We've got enough marine research groups asking that I want to build our own uncrewed survey boat: a 6 m vessel, steered from shore or by waypoints, that maps the seabed and measures the water with nobody aboard. Reckon on about ten a year. It's a premium product: buyers pay for days at sea, so don't save money where it costs reliability. We have a well-equipped workshop for metal and plastics, and the usual outside suppliers for castings, mouldings, laminates, prints, coatings and electronics.

It carries a 16 kg multibeam head, 413 mm across, 225 mm fore and aft and 155 mm tall, on four M10 screws on a 120 mm circle. In use the head's lowest face must reach at least 400 mm below the keel at 7 knots, and it must be out of harm's way in transit. The boat must also take sound speed profiles to 20 m by itself, with a probe of 75 mm diameter, 310 mm long and 2.6 kg. Add 400 kg of payload, a 24 V supply, 24 hours at survey speed and 20 knots to get to the site. Dry mass should be about 2,000 kg, and draught no more than 0.6 m with the sonar up.

It works off ice-free coasts, 0 to 35 °C, and gets knocked against quays and mother ships. Everything electrical outside must be IP66. It has to go astern and hold its bow in a fresh breeze alongside. A harbour crane lifts it fully loaded, and it ships through a container door 2.34 m wide and 2.28 m high; things on the roof may come off for that. Anyone alongside must be able to stop it from either side, and it must stop itself when the operator's signal is lost.

---

**What the sea and the container door ask**

Laden, I expect 1,860 kg dry, 400 kg of payload and 170 kg of fuel: about 2,430 kg. The dry figure is an estimate to be weighed. The door fixes the beam, the draught rules out most drives, and the sonar wants a hole in the middle of the hull.

Energy comes first. Even at a mean 10 kW, 24 hours is 240 kWh, or some 1,600 kg of batteries at 0.15 kWh/kg. Diesel is far lighter: a tank of about 200 litres allows about 8 l/h, though with nothing left for the run out, where full power burns some 38 l/h. So it is a 145 kW marine turbodiesel.

A sterndrive or outboard would hang a leg some 0.35 m below a hull that already draws about 0.5 m, and misses the 0.6 m limit. A waterjet keeps everything above the keel, and has no open propeller near the probe's line.

For the hull I weigh welded aluminium, glass laminate and thick plastic plate. Aluminium of 4 mm weighs 10.8 kg/m² against 18.2 for 20 mm polypropylene, but it dents and must be isolated from every stainless fitting. Laminate needs a plug and mould, spread over only ten boats a year. The mass budget can carry the plastic, so I take PP: 20 mm for hull, decks and roof, 12 mm for the hood's walls and the raised sides. Plates are cut flat, rolled hot only where the bow and the hood curve, and extrusion welded. This asks for single-curved surfaces, hence the hard chine and the 18° V bottom.

Aft of the main bulkhead the widest bottom panel, nearly flat, lies under the tank and is about 610 by 725 mm. At a 50 kPa slam it sees 0.38 × 0.05 × 610² / 20² = 18 MPa, against a yield of about 30. The peak lies along the keel's weld, so the weld factor and repeated slams have yet to be reckoned in. Forward of the main bulkhead the panels are wider, with only curvature and the thruster tunnel to help. That is a weak spot, to be strain-gauged on the first boat. A frame there isn't in the model yet, and must be sized before that hull is welded.

Plastic also grows more than metal, about 3.2 mm per metre over 30 K, so the aluminium hatches and door have slotted holes.

The crane takes the boat by four eyes, of which two diagonal ones can end up with all of it: 2,430 × 9.81 / 2 = 11.9 kN each. An M20 eye bolt takes only about 8.4 kN with its sling aslant. So each eye is a 12 mm stainless plate on a girder's inboard face, with eight M10 bolts into an aluminium bar behind the girder. The 3 m slings that go with the boat lean 21°, and pull 12.8 kN. Of that, 2.5 kN goes sideways and bends the plate at its upper bolts with 2,500 × 77 / 4,700 = 41 MPa, against a yield of about 200. The hardest-worked bolt carries about 2.4 kN, and presses on the girder with 2,400 / (10 × 20) = 12 MPa, against the plastic's 30.

**A sonar that goes up and down**

A head fixed under the keel adds to the draught and gets crushed on the cradle. A pole over the side stands outside the fenders and flexes. I put a 500 by 600 mm moon pool amidships. The carriage runs 500 mm on two 30 mm stainless rails, and takes the head's lowest point to about 480 mm below the keel. Raised, an 8 mm stainless shutter on the carriage closes the pool flush with the bottom.

I limit the boat to 8 knots with the sonar down. Drag is then 0.5 × 1,025 × 4.1² × 0.075 m² × 1.1 = 0.7 kN. Its lever gives up to 2 kN on a bush, and about 63 MPa in a rail. The moving parts weigh some 55 kg, or 540 N, and the self-locking actuator is rated at 2,000 N. A slam that loads the carriage beyond 3.7 times its weight exceeds that rating, so I want the holding strength proved by test.

**The jet**

At 3,500 rpm, 145 kW is 396 Nm, so the engine drives the 212 mm impeller 1:1. I design for 280 l/s through a 112 mm outlet, which leaves at 28 m/s. At 20 knots the thrust is 287 kg/s × (28 − 10.3) = 5.1 kN. If drag is 0.18 of the weight, the boat needs 4.3 kN.

The impeller's own thrust, about 11 kN, goes into a pair of 7309 angular contact bearings, good for an estimated 3,300 hours at full power. A short cardan shaft with two plunging joints keeps the engine's movement on its mounts away from them.

The nozzle swings 27° each way. Its 32 mm cylinder at 60 bar pulls 3.6 kN on a lever of at least 66 mm: 238 Nm, against an estimated 210 Nm hard over. A bucket drops into the stream to go astern. The full jet lifts it with an estimated 640 Nm; at 120 bar the second cylinder pushes 9.6 kN on 90 mm, or 864 Nm. That cylinder holds only the port arm, which saves a cylinder but twists the bucket, so a cast rim of 25 by 26 mm runs round both scoops.

Intake and stator are sand cast in A356, because patterns are cheap at ten a year and their passages need cores. Nozzle and bucket, with thinner walls, are investment cast. So is the stainless impeller: milling it would turn 32 kg of bar into a 6 kg wheel. It runs in a replaceable stainless ring with 0.3 mm of tip gap.

A tunnel thruster of 2.2 kW holds the bow. A 10.7 m/s breeze on 5.5 m² of side gives about 0.4 kN, half of it at the bow; I expect 350 N from the thruster.

**The probe**

A gantry over the stern would drop the line beside the jet, and a fixed side davit would foul the quay. Instead a stainless hoop lies inboard and swings 100° to port, so that the line falls some 90 mm outside the fender. About 12 kg at a mean 0.5 m needs 60 Nm; the worm drive gives 120. The winch carries 25 m of line. A bolt locks the stowed probe, and must open before the hoop moves.

**Bought parts, wiring and stopping**

Engine, thruster, actuators, cylinders, pumps, batteries and instruments are bought. Separate banks start the engine, feed the drives and keep the vehicle computer alive. Power runs mostly along port and signals along starboard, through potted transits. A spring reel keeps the sonar's cable taut. One normally closed loop passes a button on each side of the hood, the radio stop receiver and the extinguisher's pressure switch. Opening it stops the engine, shuts the fuel valve and cuts the drives.

**Putting it together and getting back in**

Bulkheads, trunk and girders are welded up from the keel and bottom. The jet is bolted in through a notch in the transom, then tank and pumps. The deck goes on, and the engine and three of the five batteries go down through its openings. Sides, hood, lift, launcher and mast follow. For an engine change the launcher's cables are unplugged below the engine deck, as they are potted where they pass it, and the engine deck unscrews and lifts straight out with the launcher on it. The rails, carriage, sonar and pool lid go in from above as one unit, and the shutter is screwed on from below.

**Check against the brief**

- Sonar depth: met, about 480 mm against 400. In transit the head is drawn up level with the bottom and 20 mm above the keel's foot: met. Survey speed of 7 knots: to be tested; the lift is sized for 8.
- Profiles to 20 m: met with the line plumb, as 25 m less 0.7 m down to the water leaves about 24 m. Drift slants it, so the depth reached is to be measured at sea.
- 20 knots, steering from shore and by waypoints, going astern, holding the bow and knocks against quays: to be tested.
- 24 hours: not shown. The tank must be sized for the burn at 7 knots and for the distance to the site, which I have to ask the buyers.
- Dry mass, estimated at 1,860 kg, and draught, about 0.5 m: to be confirmed at launch.
- 400 kg of payload: in the mass sum; the deck is to be load-tested.
- Container door: met, 1.97 m wide and 1.86 m high with the mast off, which leaves 0.42 m for a cradle.
- Crane lift: the eyes hold in the sum, with a steady load shared equally by two diagonal ones. The crane's jerk, the true centre of mass and the girders' welds are still to be calculated. I won't release the boat until the eyes are proof-loaded.
- 24 V: met. IP66: to be tested.
- Stop from both sides and on signal loss: met in the circuit; to be proved before each delivery.
- Temperature: PP loses toughness near 0 °C, so cold impact is to be tested. This stays open: the parts list says only PP, and must name an impact-resistant copolymer. At 35 °C it is weaker, and the hull's stresses must be compared with its strength there.
- Cost: not costed.

Two more points are open. There is one engine and one jet, so a failure means a tow; the buyers haven't agreed to that yet. The 0.46 m³ of foam is a reserve and won't float the boat with every room flooded. The bulkheads are there to keep a leak to one room; whether the boat stays afloat with the engine room full is still to be calculated.

design.py (build123d, millimetres) builds the pieces and their assembly, and ends with product, the parts list, where each made piece names the folder of its shop programs. Its other words: bodies: what moves as one, the first standing still; joins: how the copies of a body hold; joints: a tree, each at 0 in the pose drawn; stops: copies that meet at the end of a range; loops: pins that close a linkage; couples: gears, screws, belts and cables; cables: drawn only; order: each copy with the way it comes from, and how far; show: about six seconds of the product at work; carries: the load of its use; yearly: how many are made in a year; spec: the ratings, loads, sizes and flows of such a product; drives: what moves each axis; tools: tool points with their payload; balances: it walks, flies, swims or balances. Part 1 of 7:

FILE: design.py
"""Uncrewed surface research vessel, 6 m: diesel waterjet, bow thruster, sonar lift, probe launcher and sensor mast.

x runs aft from the bow, y to starboard, z up from the keel.
"""

import functools
import math

from build123d import *


PLATE, PANEL = 20, 12  # hull and deck plate; hood and side panels
GAP = 0.02  # the plates are fitted close and extrusion welded; the weld beads are left off
HALF_BEAM, SHEER_Z, FLARE = 940, 765, 6
SHOULDER_X, BOW_R = 2830, 4600  # where the sides start to close, and their radius in plan
STEM_X = SHOULDER_X - math.sqrt(BOW_R**2 - (BOW_R - HALF_BEAM) ** 2)
RIM_Z = SHEER_Z + (PLATE - PANEL) * math.tan(math.radians(FLARE))  # the flared plate's inner top edge
STERN_X, STEM_D, STEM_ZS = 5330, 70, (440, 675)
DEADRISE, VEE_Z = 18, 10  # V bottom
FOREFOOT_X, FOREFOOT_R, FOREFOOT_SWEEP = 1440, 1430, 45
SPRAY_RAIL = 12  # the side stands this far below the chine
KEEL_OUT, KEEL_IN = 12.5, 70  # keel bar outside and inside the bottom's face
RAMP_X, RAMP_Z, PAD_X, PAD_Z, PAD_HALF = 3940, 15, 4540, 70, 180  # flat for the jet's intake
COLLISION_X, MAIN_X, ENGINE_WALL_X = 900, 1810, 3200  # bulkheads
GIRDER_Y, DECK_Z = 590, 830
BEARER_Y, BEARER_Z, BEARER_END_X = 280, 230, 4900
DRY_SOLE_Z, SOLE_Z = 520, 270  # floors of the dry room and the other bays
POOL_X, POOL_L, POOL_W = 2825, 500, 600  # moon pool
TUNNEL_X, TUNNEL_Z, TUNNEL_D, TUNNEL_WALL = 1150, 235, 160, 10
TRANSIT_Y, TRANSIT_ZS, TRANSIT_D, TRANSIT_PITCH = 345, (745, 590), 80, 16  # cable ways through the bulkheads
GLAND_D, FUEL_GLANDS = 25, ((-345, 735), (-329, 785))  # M25 x 1.5, tapped in the plate; y, z of feed and return in the engine bulkhead
OUTLET_XS, OUTLET_Z, OUTLET_D = (4150, 2400, 1290), 625, 27  # bilge outlets
HAND_HOLE, LIMBER_D = (140, 200), 40  # in the girders, at each bilge outlet
SCUPPER_X, SCUPPER_Y, SCUPPER_D, SCUPPER_OUT_X, SCUPPER_OUT_Z = 3140, 545, 33.2, 3046, 675  # G1 drains from the fore deck into the moon pool
KEEL_TOP_Z = VEE_Z + KEEL_IN / math.cos(math.radians(DEADRISE)) + PLATE / 2 * math.tan(math.radians(DEADRISE))
STRUM_XS, STRUM_EAR_T, SUCTION_WAY_D = (3810, 3890, 2050, 1590), 5, 42  # a strum box with a level switch on the keel for each bilge pump

# Hood and sides
HOOD_Z, HOOD_END_X, VISOR_X = 1495, 1830, 1890
FRONT_FOOT_X, FRONT_TOP_X, FRONT_R = 62, 675, 1500
CHEEK_ANGLE, CHEEK_FOOT, CHEEK_TOP = 30.5, -20, 160  # foot and top lie so far inside a line from the stem
WING_FOOT_X, WING_HEEL_X, WING_HEEL_Z, WING_KNEE, WING_END_X = 1560, 2115, 790, (2250, 850), 2365
HIGH_SIDE_Z, LOW_SIDE_Z, STEP_X, STEP_END_X, SIDE_SEAM_X = 1065, 945, 3220, 3455, 4060
DOOR_W, DOOR_H, DOOR_Z, DOOR_LAP = 800, 420, 1130, 40  # way into the dry room
SWITCH_Y, SWITCH_Z = -560, 1200  # key switch beside the door
CAP_X, CAP_END_X, CAP_NOSE, CAP_HALF, CAP_H, CAP_WALL = 690, 1560, 70, 545, 320, 5
CAP_RAKE, CAP_LEAN, CAP_R = 33, 15, 60  # slopes of its front, and of its sides and back
CAP_DRAIN = 1  # gap under its rim
STOP_X, STOP_Z = 1735, 1440
SWITCH_PLATE_D, SWITCH_PLATE_T = 56, 5  # welded in flush under each 22 mm switch, which clamps 1 to 6 mm
FENDER_D, FENDER_Z, FENDER_END_X = 50, 708, 5260
STRAP_X, STRAP_PITCH, STRAP_COUNT, STRAP_HOLES, STRAP_LUG_D, SIDE_STRAPS = 5180, 327, 17, 84, 76, 10  # those aft of the hood have a lug
HATCH_X, HATCH_L, HATCH_W, HATCH_T, HATCH_RIM = 4570, 1460, 960, 5, 50
HATCH_SEAM_X, HATCH_SEAM = 4400, 8  # between its two leaves
ENGINE_DECK_X, ENGINE_DECK_L, ENGINE_DECK_W, ENGINE_DECK_AFT_W = 4255, 2100, 1176, 1100  # unscrewed to lift the engine out
COAMING_H = 25  # under hatch, tank lid and battery lids: higher than water can stand on the fore deck
GASKET_T, GASKET_SET = 4, 2.8  # closed-cell foam, free and squeezed
GROWTH = 0.0032  # of the plastic against aluminium, over 30 K: long metal pieces have slots or wide holes
BLIND, SEAL_WASHER_T = 15.5, 3  # depth of a tapped hole that must not let water through a plate
INSERT_D, INSERT_L, SUNK_HEAD_D = 10, 10, 13.44  # threaded inserts for the lids' M6 screws; head of ISO 10642 M6
FLAP_Y, FLAP_L, FLAP_W, FLAP_RIM, SERVICE_X = 466, 500, 244, 22, 3500  # lids over the batteries, and beside the engine's belts
TANK_LID_L, TANK_LID_W, AIR_X, AIR_D, VENT_D = 634, 1134, 3400, 150, 50
EYE_XS, EYE_L, EYE_T, EYE_R, EYE_HOLE_D, EYE_HOLE_Z = (2080, 3880), 240, 12, 35, 22, 47  # lifting eyes; heights from the girder's top
EYE_BOLTS, EYE_BOLT_Z, EYE_BACKING_H, EYE_BACKING_T = (65, 40), -50, 80, 10
DECK_PLATE_X, DECK_PLATE_Y = 5110, 700

# Stern
PLATFORM_Z, PLATFORM_HALF, PLATFORM_TAPER_X, PLATFORM_END_X, PLATFORM_END_HALF = 745, 600, 5600, 6070, 300
KNEE_Y, KNEE_L, KNEE_H = 280, 640, 330
PIPE_Y, PIPE_Z, PIPE_D, PIPE_WALL, PIPE_L, CONE_L = 670, 785, 160, 10, 300, 205
RAIL_X, RAIL_Z, RAIL_D, RAIL_WALL, RAIL_L = 6045, 858, 32, 2, 850
RAIL_POST_Y, RAIL_POST_T, RAIL_FOOT, RAIL_BASE_T = 265, 8, 50, 5

# Mast
MAST_X, MAST_Z, MAST_SPAN, MAST_CHORD, MAST_T = 1790, 1930, 1450, 190, 6
MAST_DEEP, MAST_TIP, MAST_TAPER_Y = 75, 28, 480
LEG_CHORD, LEG_W, LEG_WALL, LEG_SPLAY, LEG_FOOT_Y, FOOT_T = 150, 80, 4, 21, 555, 8
MAST_WAY, MAST_WAY_D = (1765, LEG_FOOT_Y), 50  # cable way into each leg
GNSS_Y, RADAR_Y, WEATHER_Y, CAMERA_Y, AERIAL_Y, HORN_Y = 620, 385, 140, -215, -318, 550
GNSS_POST_D, GNSS_POST_H, WEATHER_POST_D, WEATHER_POST_H, POST_SOCKET = 22, 78, 32, 235, 24
SURVEY_STUD, MARINE_STUD = (15.875, 2.309), (25.4, 1.814)  # 5/8"-11 and 1"-14 antenna mounts: diameter, pitch
LIGHT_POST_D, LIGHT_POST_WALL, LIGHT_POST_H, LIGHT_TABLE_T = 50, 3, 195, 5
CAMERA_BASE_H, CAMERA_EYE_Z = 85, 175

# Probe launcher
FRAME_X, FRAME_Y, FRAME_Z, FRAME_W, FRAME_LEAN = 3535, -200, 995, 400, 20
HOOP_D, HOOP_WALL, HOOP_LEG, HOOP_SHOULDER, HOOP_RISE, HOOP_BEND_R, HOOP_FOOT = 18, 2.5, 810, 55, 100, 50, 12
BRACE_D, BRACE_AT, BRACE_LEAN = 12, 440, 11
BASE_TUBE, BASE_WALL, BASE_W, BASE_Z, SHOE_T = 40, 2, 230, 935, 5
BOSS_D, BOSS_L, BOSS_BOLTS, AXLE, AXLE_WALL, HINGE_T = 70, 36, 56, 30, 3, 12
RUNG_AT, RUNG_T, PROBE_D, COLLAR_T = (175, 535), 5, 75, 20
SHEAVE_D, SHEAVE_R, LINE_D = 70, 31, 2  # the radius is that of the line's middle
PROBE_PIN_Z, THIMBLE_L, FALL_H = 803, 26, 50  # the line leaves the sheave so far above the probe's pin
HOOP_SWING, LINE_L, WINCH_Y, WINCH_DROP, DRUM_D, DRUM_W = 100, 25000, 110, 60, 60, 40  # out over the port side, and down
LINE_LAYERS, DRUM_FLANGE_D = 6, 104  # six layers hold 26.4 m, and the flanges stand 11 above them
FULL_DRUM_D = DRUM_D + 2 * LINE_D * (LINE_LAYERS - 1)  # to the middle of the top layer, from which the line leaves with the probe up
LATCH_D, LATCH_Y, LATCH_TRAVEL = 10, -43, 60  # the bolt that shuts the stowed probe in its cradle

# Sonar lift, for 8 knots with the sonar down, to which the engine is then held; all under its cover
LIFT_Y, LIFT_TRAVEL, GUIDE_D, GUIDE_PITCH, GUIDE_FOOT_Z, GUIDE_TOP_Z = -95, 500, 30, 300, 118, 1420
CARRIAGE_Z, CARRIAGE_H, CARRIAGE_T, POST_D, POST_WALL, SONAR_Z = 640, 140, 10, 60, 4, 175
LUG_H, LUG_GAP, PIN_D, LID_T, BRACKET_T, CROSSHEAD_T, GUIDE_BUSH_D = 35, 30, 12, 10, 10, 15, 34
GUIDE_BUSH_L, TIE_T, TIE_BACK, REEL_Y, REEL_Z, REEL_D = 16, 10, (-290, -225), 90, 130, 230
COVER_L, COVER_T, COVER_FOOT = 410, 3, 38
SHUTTER_T, SHUTTER_PLAY, LEDGE_TOP_Z = 8, 4, 230  # with the sonar up, the shutter closes the pool flush with the bottom and bears on two ledges
HANGER_X, HANGER_Y, HANGER_L, HANGER_T, HANGER_FOOT = 35, 118, 140, 6, 50
POOL_VENT_D, POOL_VENT_Y = 20, -210  # M20 x 1.5; the sealed trunk breathes through it, so that the scuppers can drain
COVER_SECTION = [(-300, 0), (-300, 300), (-150, 645), (-70, 645), (260, 380), (260, 0)]

# Waterjet, from the transom's face and the shaft's axis
JET_Z, IMPELLER_D, TIP_GAP, SHAFT_D = 217, 212, 0.3, 55
BEDDING_T, BEDDING_SET, JET_GASKET_T, JET_GASKET_SET = 2.5, 2, 4, 3.1  # rubber under the intake and under the jet plate, free and squeezed
JET_PLATE_T, JET_PLATE_HALF, JET_PLATE_TOP, JET_NOTCH_HALF, JET_NOTCH_TOP = 8.9, 250, 245, 210, 195  # the plate is faced to that thickness
PLATE_FACE_U = JET_GASKET_SET + JET_PLATE_T
FLANGE_HALF, FLANGE_T, TIE_PITCH, SPIGOT_D, SPIGOT_L, RING_D, DUCT_WALL = 125, 22, 200, 234, 6, 224, 8
DUCT_PATH = [(0, 0), (-60, -4), (-130, -20), (-270, -75), (-430, -150), (-640, -240), (-720, -274)]
BASE_L, BASE_HALF, BASE_T, GRATE_T, GLAND_U, PEEP_U, PEEP_Z, PEEP_D = 690, 155, 20, 12, -510, -130, 135, 80  # the inspection lid is opened ashore
STATOR_U, NOZZLE_U, BUCKET_U, BUCKET_DROP, OUTLET_R, ANODE_U, ANODE_Z = 112, 350, 300, 45, 56, 215, 116
HUB_D, BLADES, BLADE_WRAP, BLADE_U, BLADE_W = 90, 3, 96, 21, 15
VANES, VANE_TWIST, VANE_L, VANE_TS = 7, 78, 120, (4.5, 5, 5.5, 5.5, 5.5, 5, 5, 4.5, 4)  # they meet the swirl at 61 degrees; thicknesses from nose to tail
BLADE_PITCHES = (200, 430)  # at the leading and the trailing edge: 280 l/s at 28 m/s and 3500 rpm, for 24 knots
BLADE_L = sum(BLADE_PITCHES) / 2 * BLADE_WRAP / 360
PIVOT_Z, PIVOT_Y, LUG_T, ARM_HUB_T, PIVOT_PLAY = 96, 152, 12, 20, 1.8  # the play holds a bush's flange
PIVOT_D, PIVOT_BUSH_D, NOZZLE_BOSS_D, BUCKET_BOSS_D, NOZZLE_SPIGOT, BUCKET_SPIGOT, PIVOT_SOCKETS = 25, 28, 42, 48, 12, 28, (21, 31)
MOUTH_U, TILLER_X, TILLER_Y, TILLER_Z, TILLER_WEB, STEER_RANGE, STEER_LINK = 24, -20, 90, 159, 14, 27, 230
HORN_R, HORN_ANGLE, BUCKET_RANGE, REVERSE_LINK, REVERSE_Z = 110, 55, 70, 190, 48
CUP_R, CUP_Y, CUP_WALL, CUP_REACH, CUP_TILT, GATE_X = 115, 37, 6, 275, 22, 13  # the jet strikes above the cups' centres, and leaves under the stern
CUP_RIM_W, CUP_RIM_T = 25, 26  # the rim round both cups keeps them from twisting, as the ram holds only the port arm
LINK_T, LINK_GAP, LINK_W, LINK_BUSH_D, LINK_THREAD_L, RAM_L, RAM_EYE_U = 6, 13, 28, 14, 16.4, 230, 45
BEARING_U, BEARING_W, BEARING_D, COUPLING_U, CARRIER_D, CARRIER_BOLTS, COUPLING_BOLTS, PILOT_D, PILOT_L = -612, 25, 100, -685, 140, 120, 95, 70, 3
SEAT_U, SEAT_L, SEAT_D, ROTOR_D, SEAL_L = -548, 11, 75, 71, 47.5  # face seal EN 12756, size 55
GLAND_SEAT_D, GLAND_SEAT_L, BEARING_CAP_T, TAIL_SEAT_D, TAIL_FLANGE_T = 90, 12, 15, 70, 5
LEAD_IN_L, LEAD_IN_ANGLE = 2.5, 20  # of the two bores that take an O-ring
NOSE_U, HUB_END_U, JOURNAL_U, TAIL_U, STATOR_HUB = -6, 108, 142, 182, (117, 185)

# Machinery
ENGINE_X, CRANK_Z, OUTPUT_X, MOUNT_XS, MOUNT_Y, FOOT_Z = 3290, 350, 4425, (3450, 4150), 245, 315
SHELF_Y, SHELF_END_X, SEACOCK_X, SEACOCK_Y = 455, 5090, 3950, 400
# The exhaust falls 300 from the engine's riser to the waterlock, and climbs to 350 above the laden waterline before it leaves.
RISER_Z, WATERLOCK_X, WATERLOCK_Z, GOOSENECK_Z, EXHAUST_Y, EXHAUST_Z = 795, 4940, 470, 880, 790, 600
ANGLE_LEG, ANGLE_T, ANGLE_X, ANGLE_END_X = 100, 10, 3310, 4780
TANK_X, TANK_L, TANK_W, TANK_H, TANK_T, FILLER_Y = 2180, 580, 880, 410, 4, -270
MANHOLE_Y, MANHOLE_L, MANHOLE_W, MANHOLE_RIM, MANHOLE_T, SENDER_X, SENDER_D = 170, 240, 140, 25, 12, 60, 41.9  # across the baffle; the sender's thread is G1 1/4
HOLDER_T, TANK_STRAP_W, TANK_PLAY, BATTERY_PLAY = 2, 40, 3, 0.5
BATTERY_L, BATTERY_W, BATTERY_H, ROD_PITCH, ROD_L = 412, 178, 227, 430, 290  # a case of 410 x 176 at the top of its tolerance; it grows as the sole does
ISOLATOR_X, ISOLATOR_Z, ISOLATOR_D, ISOLATOR_HOLES, ISOLATOR_STUD_Z = 3930, 640, 84, 76, 30  # on the port girder, in reach from the fore hatch
CASE_X, CASE_Y, CASE_L, CASE_W, CASE_H, BUFFER_H = 1515, 175, 380, 280, 160, 20
BOARD_L, BOARD_W, BOARD_T, BOARD_HOLES, STANDOFF_H = 160, 100, 1.6, (150, 90), 10

BELOW = (Align.CENTER, Align.CENTER, Align.MAX)
ABOVE = (Align.CENTER, Align.CENTER, Align.MIN)
SIDES = (-1, 1)


def sin(degrees):
    return math.sin(math.radians(degrees))


def cos(degrees):
    return math.cos(math.radians(degrees))


def tan(degrees):
    return math.tan(math.radians(degrees))


# Plates of the hull. Each lies on a skin, and its outline is where that skin meets its neighbours.


class Skin:
    """A plate's outer face: flat, then rolled towards its plane's z from x = 0 on."""

    def __init__(self, origin, run, inward, thickness=PLATE, radius=None):
        self.plane, self.t, self.radius = Plane(origin, run, inward), thickness, radius
        self.place = self.plane.location

    def rolled(self, s, v, w=0):
        """The point s, v of the flat blank, w below the face, after rolling."""
        if not self.radius or s <= 0:
            return Vector(s, v, w)
        turn, r = s / (self.radius - self.t / 2), self.radius - w
        return Vector(r * math.sin(turn), v, self.radius - r * math.cos(turn))

    def point(self, s, v, w=0):
        return self.plane.from_local_coords(self.rolled(s, v, w))

    def unrolled(self, local):
        """The blank's s, v and the depth below the face of a point in the plate's own frame."""
        if not self.radius or local.X <= 0:
            return local.X, local.Y, local.Z
        rise = self.radius - local.Z
        return math.atan2(local.X, rise) * (self.radius - self.t / 2), local.Y, self.radius - math.hypot(local.X, rise)

    def flat(self, point):
        return self.unrolled(self.plane.to_local_coords(Vector(point)))

    def depth(self, point):
        return self.flat(point)[2]

    def spot(self, s, v):
        """A place on the face, z outward and x level."""
        out = self.point(s, v) - self.point(s, v, 1)
        return Plane(self.point(s, v), Vector(0, 0, 1).cross(out), out).location

    def spot_at(self, x, z):
        """The place on the face at that station and height."""
        return self.spot(*crossing(self, lambda a, b: a.X - x, lambda a, b: a.Z - z, (0, 0)))


def inside(skin, depth=None):
    """An edge that butts against the inner face of that plate, or lies so deep under its outer one."""
    return lambda a, b: min(skin.depth(a), skin.depth(b)) - (skin.t + GAP if depth is None else depth)


def outside(skin, depth):
    return lambda a, b: depth - max(skin.depth(a), skin.depth(b))


def corner(skin):
    """An edge that meets that plate corner to corner, and leaves a V for the weld."""
    return lambda a, b: skin.depth(b) - skin.t - GAP / 2


def bound(point, way):
    """A straight edge; the plate lies on the side to which way points."""
    point, way = Vector(point), Vector(way).normalized()
    return lambda a, b: min((a - point).dot(way), (b - point).dot(way))


def raked(start, end, gap=GAP / 2):
    """An edge from x, z to x, z as seen from port; the plate lies to its left."""
    way = Vector(start[1] - end[1], 0, end[0] - start[0]).normalized()
    return lambda a, b: (a - Vector(start[0], 0, start[1])).dot(way) - gap


def aft_of(x):
    return bound((x, 0, 0), (1, 0, 0))


def ahead_of(x):
    return bound((x, 0, 0), (-1, 0, 0))


def outboard_of(y):
    return bound((0, -y, 0), (0, -1, 0))


def inboard_of(y):
    return bound((0, -y, 0), (0, 1, 0))


def above(z):
    return bound((0, 0, z), (0, 0, 1))


def below(z):
    return bound((0, 0, z), (0, 0, -1))


def crossing(skin, first, second, start):
    """The point of the blank at which two edges meet."""
    s, v = start

    def both(s, v):
        faces = skin.point(s, v), skin.point(s, v, skin.t)
        return first(*faces), second(*faces)

    for _ in range(60):
        (f, g), (fs, gs), (fv, gv) = both(s, v), both(s + 0.01, v), both(s, v + 0.01)
        if abs(f) + abs(g) < 1e-7:
            break
        area = ((fs - f) * (gv - g) - (fv - f) * (gs - g)) / 0.01
        ds, dv = (f * (gv - g) - g * (fv - f)) / area, (g * (fs - f) - f * (gs - g)) / area
        stride = min(1, 400 / math.hypot(ds, dv))
        s, v = s - stride * ds, v - stride * dv
    return s, v


def onto(skin, edge, start, way):
    """The point of an edge that lies along way from start."""
    miss = lambda k: edge(*(skin.point(start.X + way.X * k, start.Y + way.Y * k, w) for w in (0, skin.t)))
    k = 0
    while abs(off := miss(k)) > 1e-6:
        k -= off * 0.01 / (miss(k + 0.01) - off)
    return start + way * k


def lofted(skin, near, edges):
    """The blank's outline as rows of points, one row for each of the edges, which are given in turn."""
    start = skin.flat(near)[:2]
    corners = [Vector(crossing(skin, edges[k - 1], edges[k], start)) for k in range(len(edges))]
    rows = []
    for edge, a, b in zip(edges, corners, corners[1:] + corners[:1]):
        count, across = max(4, math.ceil((b - a).length / 90)), (b - a).cross(Vector(0, 0, 1)).normalized()
        rows.append([a, *(onto(skin, edge, a + (b - a) * (k / count), across) for k in range(1, count)), b])
    return rows


def flat_plate(skin, near, edges, halved=False):
    """A flat plate; halved: the edges give its port half, and the centre line is the plane's x axis."""
    with BuildPart() as plate:
        with BuildSketch():
            with BuildLine():
                for row in lofted(skin, near, edges):
                    bow = max((p - row[0]).cross((row[-1] - row[0]).normalized()).length for p in row)
                    Line(row[0], row[-1]) if bow < 0.02 else Spline(*row)
            make_face()
            if halved:
                mirror(about=Plane.XZ)
        extrude(amount=skin.t)
    return plate.part


def square_cut(skin, rows):
    """The face that a cutter leaves along those rows, square to the rolled plate."""
    sides = [[Edge.make_spline([skin.rolled(p.X, p.Y, w) for p in row], parameters=list(range(len(row)))) for w in (-2, skin.t + 2)] for row in rows]
    return Shell([Face.make_surface_from_curves(*pair) for pair in sides])


def rolled_plate(skin, near, edges, windows=()):
    rows = lofted(skin, near, edges)
    ss, vs = [p.X for row in rows for p in row], [p.Y for row in rows for p in row]
    first, last = min(ss) - 20, max(ss) + 20
    at = lambda s, w: (skin.rolled(s, 0, w).X, skin.rolled(s, 0, w).Z)
    with BuildPart() as plate:
        with BuildSketch(Plane.XZ.offset(20 - min(vs))):
            with BuildLine():
                for w in (0, skin.t):
                    ThreePointArc(at(max(first, 0), w), at((max(first, 0) + last) / 2, w), at(last, w))
                    if first < 0:
                        Line(at(first, w), at(0, w))
                for s in (first, last):
                    Line(at(s, 0), at(s, skin.t))
            make_face()
        extrude(amount=min(vs) - max(vs) - 40)
        for cut in (rows, *windows):
            bits = plate.part.solid().split(square_cut(skin, cut), keep=Keep.ALL)
            add(next(b for b in bits if b.is_inside(skin.rolled(*skin.flat(near)[:2], skin.t / 2))), mode=Mode.REPLACE)
    return plate.part


def other_hand(part):
    """The starboard twin of a rolled plate."""
    with BuildPart() as twin:
        add(part)
        mirror(about=Plane.XZ, mode=Mode.REPLACE)
    return twin.part


def across(place):
    """The place on the other side of the centre line, for a round piece or a mirrored one."""
    plane, flip = Plane(place), lambda p: (p.X, -p.Y, p.Z)
    return Plane(flip(plane.origin), flip(plane.x_dir), flip(plane.z_dir)).location


def both(*places):
    return [*places, *map(across, places)]


def turned_over(skin):
    """A flat plate's places to port, and turned over to starboard."""
    return [skin.place, across(skin.place) * Pos(0, 0, skin.t) * Rot(180, 0, 0)]


def facing(point, way, run=None):
    return (Plane(point, run, way) if run else Plane(point, z_dir=way)).location


def grid(place, dx, dy, nx=2, ny=2):
    return [place * Pos((i - (nx - 1) / 2) * dx, (j - (ny - 1) / 2) * dy) for i in range(nx) for j in range(ny)]


def rim(place, length, width, nx, ny):
    """Places round a rectangle."""
    spots = grid(place, length / (nx - 1), width / (ny - 1), nx, ny)
    return [p for k, p in enumerate(spots) if k // ny in (0, nx - 1) or k % ny in (0, ny - 1)]


def ring(place, d, count, start=0):
    return [place * Rot(0, 0, start + 360 * k / count) * Pos(d / 2, 0) for k in range(count)]


def lifted(places, z):
    return [p * Pos(0, 0, z) for p in places]


def holes(frame, places, d, depth=60, start=5):
    """Holes down the z axes of places, in the piece that stands at frame."""
    with Locations(*(frame.inverse() * p * Pos(0, 0, start) for p in places)):
        Cylinder(d / 2, depth + start, align=BELOW, mode=Mode.SUBTRACT)


def slots(frame, places, d):
    """Slots through a lid, each towards its middle and long enough for the hull's growth."""
    with BuildSketch() as cuts:
        for place in places:
            p = (frame.inverse() * place).position
            with Locations((p.X, p.Y)):
                SlotCenterToCenter(math.ceil(2 * GROWTH * math.hypot(p.X, p.Y)), d, rotation=math.degrees(math.atan2(p.Y, p.X)))
    extrude(cuts.sketch, amount=HATCH_T, mode=Mode.SUBTRACT)


def revolved(profile):
    """A round piece from its half section: radius, height, and perhaps the size of a chamfer at that corner."""
    with BuildPart() as piece:
        with BuildSketch(Plane.XZ):
            Polygon(*chamfered(profile), align=None)
        revolve(axis=Axis.Z)
    return piece.part


def chamfered(profile):
    points = []
    for before, p, after in zip(profile[-1:] + profile, profile, profile[1:] + profile[:1]):
        here = Vector(p[:2])
        points += [here + (Vector(q[:2]) - here).normalized() * p[2] for q in (before, after)] if len(p) > 2 else [here]
    turn = sum(a.cross(b).Z for a, b in zip(points, points[1:] + points[:1]))
    return [(p.X, p.Y) for p in (points if turn > 0 else points[::-1])]


def folded(section, t, length, radius=None):
    """Sheet bent along y. section: x, z of the corners of its middle line."""
    with BuildPart() as piece:
        with BuildSketch(Plane.XZ):
            with BuildLine():
                FilletPolyline(*section, radius=(radius or t) + t / 2)
            trace(line_width=t)
        extrude(amount=length / 2, both=True)
    return piece.part


def sawn(width, height, wall, length, start=0, end=0):
    """Tube along z from 0, round if it has no height; its ends are mitred about y by those angles."""
    with BuildPart() as piece:
        with BuildSketch(Plane.XY.offset(-2 * width)):
            RectangleRounded(width, height, 2 * wall) if height else Circle(width / 2)
            if wall:
                offset(amount=-wall, mode=Mode.SUBTRACT)
        extrude(amount=length + 4 * width)
        split(bisect_by=Plane((0, 0, 0), z_dir=(-sin(start), 0, cos(start))))
        split(bisect_by=Plane((0, 0, length), z_dir=(sin(end), 0, -cos(end))))
    return piece.part


def block(x0, x1, y0, y1, z0, z1, r=0, mode=Mode.ADD):
    """A box between those faces, added to the piece in hand, with all its edges rounded by r."""
    box = Solid.make_box(x1 - x0, y1 - y0, z1 - z0, Plane((x0, y0, z0)))
    add(box.fillet(r, box.edges()) if r else box, mode=mode)


def barrel(start, end, d, r=0, mode=Mode.ADD):
    """A cylinder from point to point, added to the piece in hand."""
    way = Vector(end) - Vector(start)
    body = Solid.make_cylinder(d / 2, way.length, Plane(start, z_dir=way))
    add(body.fillet(r, body.edges().filter_by(GeomType.CIRCLE)) if r else body, mode=mode)


def leaning(foot, top, inward, radius=None):
    """A hood panel that rises from the point foot to the point top, flat or in an arc, and is straight along the level."""
    foot, top, inward = Vector(foot), Vector(top), Vector(inward)
    chord, up = top - foot, Vector(0, 0, 1)
    lean = math.degrees(math.atan2(chord.dot(inward), chord.Z) - (math.asin(chord.length / 2 / radius) if radius else 0))
    return Skin(foot, up * cos(lean) + inward * sin(lean), inward * cos(lean) - up * sin(lean), PANEL, radius)


def level(z, t=PLATE):
    """A deck whose top is at z."""
    return Skin((0, 0, z - t), (1, 0, 0), (0, 0, 1), t)


def athwart(x, t=PLATE):
    """A bulkhead whose forward face is at x."""
    return Skin((x, 0, 0), (0, 0, 1), (1, 0, 0), t)


def lengthwise(y, t=PLATE):
    """An upright plate to port whose inboard face is y from the centre line."""
    return Skin((0, -y, 0), (1, 0, 0), (0, -1, 0), t)


BOTTOM = Skin((FOREFOOT_X, 0, VEE_Z), (-cos(FOREFOOT_SWEEP), -sin(FOREFOOT_SWEEP) * cos(DEADRISE), sin(FOREFOOT_SWEEP) * sin(DEADRISE)), (0, sin(DEADRISE), cos(DEADRISE)), PLATE, FOREFOOT_R)
STRAKE = Skin((SHOULDER_X, -HALF_BEAM, SHEER_Z), (-1, 0, 0), (0, cos(FLARE), sin(FLARE)), PLATE, BOW_R * cos(FLARE))
SIDE = Skin((SHOULDER_X, -HALF_BEAM, SHEER_Z), (-1, 0, 0), (0, 1, 0), PANEL, BOW_R)
CHEEK_IN = Vector(sin(CHEEK_ANGLE), cos(CHEEK_ANGLE), 0)
CHEEK = leaning(Vector(STEM_X, 0, SHEER_Z) + CHEEK_IN * CHEEK_FOOT, Vector(STEM_X, 0, HOOD_Z) + CHEEK_IN * CHEEK_TOP, CHEEK_IN)
FRONT = leaning((FRONT_FOOT_X, 0, SHEER_Z), (FRONT_TOP_X, 0, HOOD_Z), (1, 0, 0), FRONT_R)
KEEL = lengthwise(-PLATE / 2)
RAMP = Skin((RAMP_X, 0, RAMP_Z), (PAD_X - RAMP_X, 0, PAD_Z - RAMP_Z), (RAMP_Z - PAD_Z, 0, PAD_X - RAMP_X))
STEP = Skin((STEP_X, 0, HIGH_SIDE_Z), (STEP_END_X - STEP_X, 0, LOW_SIDE_Z - HIGH_SIDE_Z), (LOW_SIDE_Z - HIGH_SIDE_Z, 0, STEP_X - STEP_END_X), PANEL)
TRANSOM, COLLISION_WALL, MAIN_WALL, ENGINE_WALL = (athwart(x) for x in (STERN_X - PLATE, COLLISION_X, MAIN_X, ENGINE_WALL_X))
GIRDER, BEARER, TRUNK_SIDE = (lengthwise(y) for y in (GIRDER_Y, BEARER_Y, POOL_W / 2))
TRUNK_END = athwart(POOL_X - POOL_L / 2 - PLATE)
LEDGE, SIDE_WALL = athwart(POOL_X - POOL_L / 2), athwart(ENGINE_WALL_X - PLATE / 2)
PAD, DECK, FOREDECK, DRY_SOLE, SOLE, HOOD_TOP, PLATFORM = (level(z) for z in (PAD_Z + PLATE, DECK_Z, SHEER_Z, DRY_SOLE_Z, SOLE_Z, HOOD_Z, PLATFORM_Z))
HIGH_TOP, LOW_TOP = level(HIGH_SIDE_Z, PANEL), level(LOW_SIDE_Z, PANEL)

# Where things stand. A screw's place is the face that its head bears on.
AFT, AHEAD, UP, DOWN, PORT, STARBOARD = (1, 0, 0), (-1, 0, 0), (0, 0, 1), (0, 0, -1), (0, -1, 0), (0, 1, 0)
HERE, UPSIDE_DOWN = Location(), Rot(180, 0, 0)
JET = Pos(STERN_X, 0, JET_Z)
AXIAL = JET * Rot(0, 90, 0)  # round pieces on the jet's axis, z aft
NOZZLE = JET * Pos(NOZZLE_U, 0, 0)
BUCKET = JET * Pos(BUCKET_U, 0, -BUCKET_DROP) * Rot(0, -BUCKET_RANGE, 0)  # raised, for going ahead
ENGINE_DECK, ENGINE_DECK_Z = Pos(ENGINE_DECK_X, 0, DECK_Z + GASKET_SET), DECK_Z + GASKET_SET + PLATE
HATCH = Pos(HATCH_X, 0, ENGINE_DECK_Z + COAMING_H + GASKET_SET)
LEAF_ENDS = (HATCH_X - HATCH_L / 2, HATCH_SEAM_X - HATCH_SEAM / 2), (HATCH_SEAM_X + HATCH_SEAM / 2, HATCH_X + HATCH_L / 2)
LEAVES = [(HATCH * Pos((fore + aft) / 2 - HATCH_X, 0), aft - fore) for fore, aft in LEAF_ENDS]  # place and length
DOOR = facing((MAIN_X + PLATE + GASKET_SET, 0, DOOR_Z), AFT, STARBOARD)
LID = Pos(POOL_X, 0, DECK_Z + GASKET_SET)
COVER = LID * Pos(0, 0, LID_T) * Rot(0, 0, 90)
MAST = Pos(MAST_X, 0, MAST_Z)
MAST_FOOT = Pos(MAST_X, -LEG_FOOT_Y, HOOD_Z)
HOOP = Pos(FRAME_X, FRAME_Y, FRAME_Z) * Rot(-FRAME_LEAN, 0, 0)
TANK = Pos(TANK_X, 0, SOLE_Z)
THRUSTER = Pos(TUNNEL_X, 0, TUNNEL_Z)
CAP_SIDE_ANGLE = math.degrees(math.atan2(CAP_HALF - CAP_NOSE, CAP_END_X - CAP_X))
CAP_FLANK = Pos(CAP_X, -CAP_NOSE, HOOD_Z) * Rot(0, 0, -CAP_SIDE_ANGLE)
CAP_BACK = Pos(CAP_END_X, 0, HOOD_Z) * Rot(0, 0, 90)
CLEAT_L, CLEAT_H = 120, 35
CLEAT_SECTION = [(0, 0), (50, 0), (50, CLEAT_H), (CLEAT_H * tan(CAP_LEAN), CLEAT_H)]  # inward and up from the cap's wall
CLEATS = [CAP_FLANK * Pos(CAP_END_X / 3, 0, 0), CAP_BACK, across(CAP_FLANK * Pos(CAP_END_X / 3, 0, 0)) * Rot(0, 0, 180)]


def strap_place(k):
    s = SHOULDER_X - STRAP_X + k * STRAP_PITCH
    return STRAKE.spot(*crossing(STRAKE, lambda a, b: STRAKE.flat(a)[0] - s, lambda a, b: a.Z - FENDER_Z, (s, 0)))


def on_mast(y, z=0, x=0):
    return MAST * Pos(x, y, z)


def under_mast(y, z=0, x=0):
    return on_mast(y, z - MAST_T, x) * UPSIDE_DOWN


AT = {}
STRAPS = [p * Rot(0, 0, 180 * (p.position.Y > 0)) for p in both(*(strap_place(k) for k in range(STRAP_COUNT)))]
AT["Side strap"], AT["Fender strap"] = ([p for k, p in enumerate(STRAPS) if (k % STRAP_COUNT < SIDE_STRAPS) == aft] for aft in (True, False))
AT["Strap screw"] = [p for strap in STRAPS for p in grid(strap * Pos(0, 0, 2), 0, STRAP_HOLES, 1)]
AT["Stop button"] = both(SIDE.spot_at(STOP_X, STOP_Z))
AT["Main switch"] = [facing((MAIN_X + PLATE, SWITCH_Y, SWITCH_Z), AFT)]
AT["Stop plate"], AT["Switch plate"] = (lifted(AT[name], -SWITCH_PLATE_T) for name in ("Stop button", "Main switch"))
AT["Bilge outlet"] = [STRAKE.spot_at(OUTLET_XS[0], OUTLET_Z), *(across(STRAKE.spot_at(x, OUTLET_Z)) for x in OUTLET_XS)]
AT["Scupper"] = both(Pos(SCUPPER_X, -SCUPPER_Y, DECK_Z))
AT["Scupper outlet"] = both(facing((SCUPPER_OUT_X, -POOL_W / 2, SCUPPER_OUT_Z), STARBOARD))
AT["Lifting eye"] = [facing((x, s * GIRDER_Y, z - PANEL), (0, -s, 0), (s, 0, 0)) for s in SIDES for x, z in zip(EYE_XS, (HIGH_SIDE_Z, LOW_SIDE_Z))]
AT["Eye backing"] = lifted(AT["Lifting eye"], -PLATE - EYE_BACKING_T)
AT["Eye bolt"] = [p for eye in AT["Lifting eye"] for p in grid(eye * Pos(0, EYE_BOLT_Z, EYE_T + SEAL_WASHER_T), *EYE_BOLTS, 4, 2)]
AT["Deck plate"] = both(Pos(DECK_PLATE_X, -DECK_PLATE_Y, LOW_SIDE_Z))
DECK_FRONT_X, DECK_STEP_X, DECK_BACK_X = ENGINE_DECK_X - ENGINE_DECK_L / 2, SERVICE_X + FLAP_L / 2, ENGINE_DECK_X + ENGINE_DECK_L / 2
AT["Engine deck screw"] = [
    *grid(Pos(DECK_FRONT_X + FLAP_RIM, 0, ENGINE_DECK_Z), 0, (ENGINE_DECK_W - FLAP_RIM) / 6, 1, 7), *grid(Pos(SERVICE_X + 70, 0, ENGINE_DECK_Z), 230, ENGINE_DECK_W - FLAP_RIM),
    *(p for p in rim(Pos((DECK_STEP_X + DECK_BACK_X) / 2, 0, ENGINE_DECK_Z), DECK_BACK_X - DECK_STEP_X - 2 * FLAP_RIM, ENGINE_DECK_AFT_W - 2 * FLAP_RIM, 8, 7)
      if p.position.X > HATCH_X or abs(p.position.Y) > HATCH_W / 2)]
LEAF_SCREWS = [rim(place * Pos(0, 0, HATCH_T), length - HATCH_RIM, HATCH_W - HATCH_RIM, count, 6) for (place, length), count in zip(LEAVES, (4, 6))]  # 182 apart at most
AT["Hatch screw"] = LEAF_SCREWS[0] + LEAF_SCREWS[1]
AT["Battery lid"] = both(Pos(POOL_X, -FLAP_Y, DECK_Z + COAMING_H + GASKET_SET))
AT["Service lid"] = both(Pos(SERVICE_X, -FLAP_Y, ENGINE_DECK_Z + GASKET_SET))
FLAPS = AT["Battery lid"] + AT["Service lid"]
AT["Flap screw"] = [p for lid in FLAPS for p in grid(lid * Pos(0, 0, HATCH_T), (FLAP_L - FLAP_RIM) / 3, FLAP_W - FLAP_RIM, 4)]
TANK_LID = Pos(TANK_X, 0, DECK_Z + COAMING_H + GASKET_SET)
AT["Tank lid screw"] = rim(TANK_LID * Pos(0, 0, HATCH_T), TANK_LID_L - FLAP_RIM, TANK_LID_W - FLAP_RIM, 4, 6)
AT["Vent"] = [*grid(DOOR * Pos(0, 0, HATCH_T), 0, DOOR_H - 120, 1), *grid(TANK_LID * Pos(0, 0, HATCH_T), 0, TANK_W + 60, 1)]  # air for the batteries
AT["Door screw"] = rim(DOOR * Pos(0, 0, HATCH_T), DOOR_W + DOOR_LAP, DOOR_H + DOOR_LAP, 6, 4)
for kind in ("Hatch", "Flap", "Tank lid", "Door"):
    AT[f"{kind} insert"] = lifted(AT[f"{kind} screw"], -HATCH_T - GASKET_SET)
for kind, lids in (("Hatch", [HATCH]), ("Tank", [TANK_LID]), ("Battery", AT["Battery lid"])):
    AT[f"{kind} coaming"] = lifted(lids, -COAMING_H - GASKET_SET)
AT["Cap cleat"] = [p * facing((-CLEAT_L / 2, CAP_WALL / cos(CAP_LEAN), 0), AFT, STARBOARD) for p in CLEATS]
AT["Cap screw"] = [p for cleat in CLEATS for p in grid(cleat * Rot(90 - CAP_LEAN, 0, 0) * Pos(0, CLEAT_H / 2 + 4), CLEAT_L / 2, 0, 2, 1)]
AT["Mast bolt"] = both(*grid(MAST_FOOT * Pos(0, 0, -PLATE - SEAL_WASHER_T) * UPSIDE_DOWN, 130, 150))
AT["Roof transit"] = both(Pos(MAST_WAY[0], -MAST_WAY[1], HOOD_Z))
AT["Radar screw"] = [*grid(under_mast(RADAR_Y - 70), 120, 0, 2, 1), under_mast(RADAR_Y - 105)]
AT["Camera screw"] = ring(under_mast(CAMERA_Y), 110, 4, 45)
AT["Post screw"] = [*(under_mast(y) for y in (-GNSS_Y, GNSS_Y, WEATHER_Y)), under_mast(AERIAL_Y, x=55)]
AT["Horn screw"] = grid(on_mast(HORN_Y, 0, -45), 0, 30, 1)
AT["Light head screw"] = grid(under_mast(0, LIGHT_POST_H + MAST_T), 70, 70)
AT["Radio"] = [Pos(1270, 0, HOOD_Z)]
AT["Radio screw"] = ring(AT["Radio"][0] * Pos(0, 0, 8), 290, 4, 45)
AT["Satellite terminal"] = [Pos(1770, -215, HOOD_Z)]
AT["Terminal screw"] = grid(AT["Satellite terminal"][0] * Pos(0, 0, 8), 160, 290)
AT["Rail bolt"] = grid(Pos(RAIL_X - 5, 0, PLATFORM_Z + RAIL_BASE_T), 0, 220, 1, 3)
AT["Frame shoe"] = grid(Pos(FRAME_X, FRAME_Y + BASE_W / 2, ENGINE_DECK_Z), FRAME_W, 0, 2, 1)
AT["Frame screw"] = [p for shoe in AT["Frame shoe"] for p in grid(shoe * Pos(0, 0, SHOE_T), 0, BASE_W + 110, 1)]
AT["Deck transit"] = [Pos(3290, 150, ENGINE_DECK_Z)]
BLOWER_R, BLOWER_FOOT, AIR_FOOT = AIR_X - ENGINE_WALL_X - PLATE, (150, 76), (220, 170)  # from the blower's foot to its axis
AT["Air intake"] = [lid * Pos(AIR_X - SERVICE_X, 0, HATCH_T) for lid in AT["Service lid"]]
AT["Air bolt"] = [p for vent in AT["Air intake"] for p in grid(vent * Pos(0, 0, 8), *AIR_FOOT)]
AT["Neck grommet"] = [TANK_LID * Pos(0, FILLER_Y, HATCH_T) * UPSIDE_DOWN]
AT["Lid screw"] = grid(LID * Pos(0, 0, LID_T), POOL_L + 90, POOL_W / 3, 2, 4)
AT["Lid edge screw"] = grid(LID * Pos(0, 0, LID_T), POOL_L * 0.3, POOL_W + COVER_FOOT, 4)
AT["Pool vent"] = [LID * Pos(0, POOL_VENT_Y, LID_T)]
AT["Cover screw"] = [COVER * Pos(y, x, COVER_T) for y in (COVER_SECTION[0][0] - 24, COVER_SECTION[-1][0] + 24) for x in (-150, 150)]
AT["Guide bracket"] = [Pos(POOL_X, LIFT_Y, GUIDE_FOOT_Z) * Rot(0, 0, a) * Pos(GUIDE_PITCH / 2, 0) for a in (0, 180)]
BRACKET_REACH = (POOL_L - GUIDE_PITCH) / 2 - PLATE
AT["Bracket insert"] = [p for b in AT["Guide bracket"] for p in grid(b * facing((BRACKET_REACH, 0, 62), AHEAD, STARBOARD), 50, 0, 2, 1)]
AT["Bracket washer"], AT["Bracket bolt"] = (lifted(AT["Bracket insert"], BRACKET_T + z) for z in (0, 2))
BRACKET_INSERT_D, BRACKET_INSERT_L = 16, 18
AT["Cable transit"] = both(*(facing((x, -TRANSIT_Y, z), AHEAD) for x, z in zip((MAIN_X, ENGINE_WALL_X), TRANSIT_ZS)))
AT["Trunk gland"] = [facing((POOL_X + s * POOL_L / 2, 150, 745), (-s, 0, 0)) for s in SIDES]
AT["Fuel gland"] = [facing((ENGINE_WALL_X, y, z), AHEAD) for y, z in FUEL_GLANDS]
AT["Intake bolt"] = grid(JET * Pos(-BASE_L / 2 - 10, 0, -FLANGE_HALF - BEDDING_SET - PLATE - GRATE_T) * UPSIDE_DOWN, 145, 2 * BASE_HALF - 30, 5)
AT["Transom bolt"] = [JET * facing((-PLATE - SEAL_WASHER_T, y, z), AHEAD) for y, z in [(s * (JET_PLATE_HALF - 20), z) for s in SIDES for z in (-70, 30, 130, JET_PLATE_TOP - 22)] + [(y, JET_PLATE_TOP - 22) for y in (-115, 0, 115)]]
AT["Exhaust outlet"] = [facing((STERN_X, EXHAUST_Y, EXHAUST_Z), AFT)]
AT["Cap bolt"] = both(*(facing((x, -BEARER_Y - PLATE - ANGLE_T, BEARER_Z - 45), PORT) for x in range(ANGLE_X + 60, ANGLE_END_X, 310)))
AT["Tank strap"] = grid(TANK * Rot(0, 0, 90), 0, TANK_L / 2 + 60, 1)
AT["Tank screw"] = [p for strap in AT["Tank strap"] for p in grid(strap * Pos(0, 0, HOLDER_T), TANK_W + 54, 0, 2, 1)]
# The plus pole is forward on batteries 1 and 3. Batteries 2, 4 and 5 stand turned round, with it aft.
AT["Battery"] = [Pos(x, s * y, z) * Rot(0, 0, 180 * (s > 0)) for x, y, z in ((POOL_X, FLAP_Y, SOLE_Z), (1570, 500, DRY_SOLE_Z)) for s in SIDES] + [Pos(SERVICE_X, -FLAP_Y, SOLE_Z) * Rot(0, 0, 180)]
AT["Battery bar"] = lifted(AT["Battery"], BATTERY_H)
AT["Battery rod"] = [p for battery in AT["Battery"] for p in grid(battery, ROD_PITCH, 0, 2, 1)]
AT["Battery nut"] = lifted(AT["Battery rod"], BATTERY_H + PLATE)
AT["Starter isolator"] = [facing((ISOLATOR_X, -GIRDER_Y, ISOLATOR_Z), STARBOARD, AFT)]
AT["Isolator screw"] = grid(AT["Starter isolator"][0] * Pos(0, 0, 8), ISOLATOR_HOLES, ISOLATOR_HOLES)
CASES = both(Pos(CASE_X, -CASE_Y, DRY_SOLE_Z + BUFFER_H))
AT["Shock mount"] = [p for case in CASES for p in grid(case * Pos(0, 0, -BUFFER_H), CASE_L + 30, CASE_W - 28)]
AT["Switchboard"] = [Pos(1150, -290, DRY_SOLE_Z)]
AT["Backup charger"] = [Pos(975, 0, DRY_SOLE_Z)]
AT["Fuel separator"] = [Pos(2255, -520, SOLE_Z)]
AT["Hydraulic pack"] = [Pos(4560, -SHELF_Y, SOLE_Z)]
AT["Waterlock"] = [Pos(WATERLOCK_X, SHELF_Y, SOLE_Z)]
AT["Strainer"] = [Pos(3610, SHELF_Y, SOLE_Z)]
AT["Extinguisher"] = [Pos(3950, -SHELF_Y, SOLE_Z)]
AT["Bilge pump"] = [*both(Pos(4290, -SHELF_Y, SOLE_Z) * Rot(0, 0, 180)), Pos(TANK_X, 520, SOLE_Z), Pos(1130, 290, DRY_SOLE_Z) * Rot(0, 0, 90)]
AT["Strum box"] = [Pos(x, 0, KEEL_TOP_Z) * Rot(0, 0, 180 * (k == 0)) for k, x in enumerate(STRUM_XS)]
AT["Strum screw"] = [p for box in AT["Strum box"] for p in grid(box * Pos(0, 0, STRUM_EAR_T), 44, 0, 2, 1)]
for name, x, y in (("Mast junction", 1460, 0), ("Receiver box", 1300, 270), ("Stop receiver", 1300, -270)):
    AT[name] = [Pos(x, y, HOOD_Z - PLATE) * UPSIDE_DOWN]
AT["Cable reel"] = [LID * Pos(0, REEL_Y, LID_T)]
FEET = {"Switchboard": (220, 160), "Hydraulic pack": (260, 170), "Waterlock": (260, 190), "Strainer": (140, 140), "Extinguisher": (300, 120), "Bilge pump": (110, 60),
        "Backup charger": (60, 260), "Fuel separator": (110, 60), "Mast junction": (80, 300), "Receiver box": (150, 100), "Stop receiver": (110, 70)}
AT["Unit screw"] = [p for name, pitch in FEET.items() for unit in AT[name] for p in grid(unit * Pos(0, 0, 8), *pitch)]
REEL_FOOT, GOOSENECK_FOOT = (130, 110), (140, 130)
AT["Reel screw"] = grid(AT["Cable reel"][0] * Pos(0, 0, 8), *REEL_FOOT)
AT["Blower"] = [facing((ENGINE_WALL_X + PLATE, FLAP_Y, DECK_Z - 76), AFT, STARBOARD)]
AT["Blower screw"] = grid(AT["Blower"][0] * Pos(0, 0, 8), *BLOWER_FOOT)

SUCTION_X, SUCTION_Z = -130, 75  # where a bilge pump's suction hose turns down
AT["Seacock"] = [across(BOTTOM.spot(*BOTTOM.flat((SEACOCK_X, -SEACOCK_Y, VEE_Z + SEACOCK_Y * tan(DEADRISE)))[:2]))]


# Hull

KEEL_SIDE = outboard_of(PLATE / 2 + GAP)
KEEL_TOP = inside(BOTTOM, KEEL_IN + PLATE * sin(DEADRISE) + GAP)
CENTRE_LINE = outboard_of(0)
ON_SHEER, UNDER_FOREDECK = above(RIM_Z + GAP), below(SHEER_Z - PLATE - GAP)
POOL_FRONT, POOL_BACK = POOL_X - POOL_L / 2, POOL_X + POOL_L / 2
RAMP_EDGE = bound((RAMP_X, -PLATE / 2 - GAP, 0), (PLATE / 2 - PAD_HALF, RAMP_X - PAD_X, 0))


def sheer_under(point):
    """The height of the flared plate's top edge, which is cut square and bears the side panels' inner edge."""
    return SHEER_Z + (SIDE.depth(point) - PANEL) * tan(FLARE) * math.cos(max(0, SIDE.flat(point)[0]) / BOW_R)


def inlet_outline():
    """The jet's inlet where it passes the pad, about the jet's origin."""
    with BuildSketch() as inlet:
        with Locations((-385, 0)):
            Ellipse(275, IMPELLER_D / 2)
    return inlet.sketch


@functools.cache
def bottom_plate():
    off_tunnel = lambda a, b: min(math.hypot(p.X - TUNNEL_X, p.Z - TUNNEL_Z) for p in (a, b)) - TUNNEL_D / 2 - 3 * GAP
    middle = Vector(crossing(BOTTOM, lambda a, b: (a + b).X / 2 - TUNNEL_X, lambda a, b: (a + b).Z / 2 - TUNNEL_Z, (500, 0)))
    ways = [Vector(cos(a), sin(a)) for a in range(0, 361, 10)]
    hole = [onto(BOTTOM, off_tunnel, middle + way * TUNNEL_D, way) for way in ways[:-1]]
    return rolled_plate(BOTTOM, (700, -220, 330), [
        KEEL_SIDE, ahead_of(POOL_FRONT), outboard_of(POOL_W / 2), aft_of(POOL_BACK), KEEL_SIDE, RAMP_EDGE,
        outboard_of(PAD_HALF + GAP), ahead_of(STERN_X), inside(STRAKE)], [[hole[:19], hole[18:] + hole[:1]]])


def make_bottom_port():
    with BuildPart() as plate:
        add(bottom_plate())
    return plate.part


def make_bottom_starboard():
    with BuildPart() as plate:
        add(other_hand(bottom_plate()))
        holes(across(BOTTOM.place), AT["Seacock"], 42)
    return plate.part


@functools.cache
def make_strake_port():
    sheer = lambda a, b: sheer_under(b) - GAP - b.Z
    chine = lambda a, b: BOTTOM.depth(b) + SPRAY_RAIL
    with BuildPart() as plate:
        add(rolled_plate(STRAKE, (600, -340, 600), [outboard_of(PLATE / 2), chine, ahead_of(STERN_X), sheer]))
        holes(STRAKE.place, AT["Strap screw"][: 2 * STRAP_COUNT], 6, BLIND + 2)
        holes(STRAKE.place, AT["Bilge outlet"][:1], OUTLET_D, 30)
    return plate.part


def make_strake_starboard():
    with BuildPart() as plate:
        add(other_hand(make_strake_port()))
        holes(across(STRAKE.place), AT["Bilge outlet"][2:], OUTLET_D, 30)
    return plate.part


def make_fore_keel():
    with BuildPart() as bar:
        add(flat_plate(KEEL, (400, 0, 400), [
            inside(STRAKE, 0), inside(BOTTOM, -KEEL_OUT), ahead_of(POOL_FRONT), outside(BOTTOM, KEEL_IN + PLATE * sin(DEADRISE)),
            outside(STRAKE, KEEL_IN), UNDER_FOREDECK, outside(STRAKE, 2 * PLATE), below(SHEER_Z)]))
        holes(KEEL.place, AT["Strum screw"][4:], 6, STRUM_EAR_T + BLIND)
    return bar.part


STEM_FOOT, STEM_HEAD = (KEEL.point(*crossing(KEEL, inside(STRAKE, 0), above(z), (100, -z))) + Vector(0, -PLATE / 2, 0) for z in STEM_ZS)
STEM_BAR = facing(STEM_FOOT, STEM_HEAD - STEM_FOOT, STARBOARD) * Pos(0, STEM_D / 2 + GAP)
STEM_L = round((STEM_HEAD - STEM_FOOT).length)


def make_stem_bar():
    return sawn(STEM_D, 0, 0, STEM_L)


def make_aft_keel():
    with BuildPart() as bar:
        add(flat_plate(KEEL, (3500, 0, 40), [aft_of(POOL_BACK), inside(BOTTOM, -KEEL_OUT), ahead_of(RAMP_X - GAP), outside(BOTTOM, KEEL_IN + PLATE * sin(DEADRISE))]))
        holes(KEEL.place, AT["Strum screw"][:4], 6, STRUM_EAR_T + BLIND)
    return bar.part


def make_ramp():
    edge = lambda a, b: -max(RAMP_EDGE(a, a), RAMP_EDGE(b, b)) - GAP
    return flat_plate(RAMP, (4300, -40, 50), [CENTRE_LINE, aft_of(RAMP_X), edge, ahead_of(PAD_X - GAP)], halved=True)


def make_intake_pad():
    with BuildPart() as pad:
        block(PAD_X, STERN_X, -PAD_HALF, PAD_HALF, 0, PLATE)
        extrude(Pos(STERN_X, 0) * inlet_outline(), amount=PLATE, mode=Mode.SUBTRACT)
        holes(PAD.place, AT["Intake bolt"], 11)
    return pad.part


def make_transom():
    with BuildPart() as plate:
        add(flat_plate(TRANSOM, (STERN_X, -600, 600), [
            CENTRE_LINE, above(JET_Z + JET_NOTCH_TOP), outboard_of(JET_NOTCH_HALF), inside(BOTTOM), inside(STRAKE), ON_SHEER,
            inside(SIDE), below(LOW_SIDE_Z - PANEL - GAP), outboard_of(GIRDER_Y), below(DECK_Z)], halved=True))
        holes(TRANSOM.place, AT["Transom bolt"], 11)
        holes(TRANSOM.place, AT["Exhaust outlet"], 91)
    return plate.part


def make_collision_bulkhead():
    return flat_plate(COLLISION_WALL, (COLLISION_X, -200, 400), [CENTRE_LINE, KEEL_TOP, KEEL_SIDE, inside(BOTTOM), inside(STRAKE), UNDER_FOREDECK], halved=True)


def make_main_bulkhead():
    with BuildPart() as plate:
        add(flat_plate(MAIN_WALL, (MAIN_X, -400, 500), [
            CENTRE_LINE, KEEL_TOP, KEEL_SIDE, inside(BOTTOM), inside(STRAKE), ON_SHEER, inside(SIDE), below(HOOD_Z - PLATE - GAP)], halved=True))
        with BuildSketch():
            with Locations((DOOR_Z, 0)):
                RectangleRounded(DOOR_H, DOOR_W, DOOR_LAP)
        extrude(amount=PLATE, mode=Mode.SUBTRACT)
        holes(MAIN_WALL.place, AT["Door insert"], INSERT_D, BLIND)
        holes(MAIN_WALL.place, AT["Main switch"], SWITCH_PLATE_D + 0.2)
        holes(MAIN_WALL.place, AT["Cable transit"], TRANSIT_D)
    return plate.part


def make_engine_bulkhead():
    with BuildPart() as plate:
        add(flat_plate(ENGINE_WALL, (ENGINE_WALL_X, -300, 500), [CENTRE_LINE, KEEL_TOP, KEEL_SIDE, inside(BOTTOM), inboard_of(GIRDER_Y - GAP), below(DECK_Z - PLATE - GAP)], halved=True))
        holes(ENGINE_WALL.place, AT["Cable transit"], TRANSIT_D)
        holes(ENGINE_WALL.place, AT["Fuel gland"], GLAND_D)
        holes(ENGINE_WALL.place, AT["Blower screw"], 8)
    return plate.part


def make_side_bulkhead():
    """Carries the engine bulkhead on through the side tank above the stringer, so that neither fire nor the extinguisher's charge passes it."""
    return flat_plate(SIDE_WALL, (ENGINE_WALL_X, -750, 900), [
        outboard_of(FOAM_Y + GAP), above(FOAM_Z + FOAM_H + PANEL + GAP), inside(STRAKE), ON_SHEER, inside(SIDE), below(HIGH_SIDE_Z - PANEL - GAP)])


def make_switch_plate():
    with BuildPart() as plate:
        Cylinder(SWITCH_PLATE_D / 2, SWITCH_PLATE_T, align=ABOVE)
        Hole(22.5 / 2)
    return plate.part


def girder(outlets, exhaust):
    """Each cell with a hose in it has a hand hole, and drains through a limber hole."""
    with BuildPart() as plate:
        add(flat_plate(GIRDER, (3000, -GIRDER_Y, 600), [
            aft_of(MAIN_X + PLATE + GAP), inside(BOTTOM), ahead_of(STERN_X - PLATE - GAP), below(LOW_SIDE_Z - PANEL - GAP), inside(STEP), below(HIGH_SIDE_Z - PANEL - GAP)]))
        with BuildSketch():
            for x, z, size in [(x, OUTLET_Z - 25, HAND_HOLE) for x in outlets] + [(WATERLOCK_X + 120, EXHAUST_Z - 50, (360, 380))] * exhaust:
                with Locations((x, z)):
                    RectangleRounded(*size, 60)
                with Locations((x, FOAM_Z - 2)):
                    Circle(LIMBER_D / 2)
        extrude(amount=PLATE, mode=Mode.SUBTRACT)
        holes(GIRDER.place, AT["Eye bolt"][:16], 11)
    return plate.part


def make_girder_port():
    with BuildPart() as plate:
        add(girder(OUTLET_XS[:1], False))
        holes(GIRDER.place, AT["Isolator screw"], 6, 8 + BLIND)
    return plate.part


def make_girder_starboard():
    return girder(OUTLET_XS[:2], True)
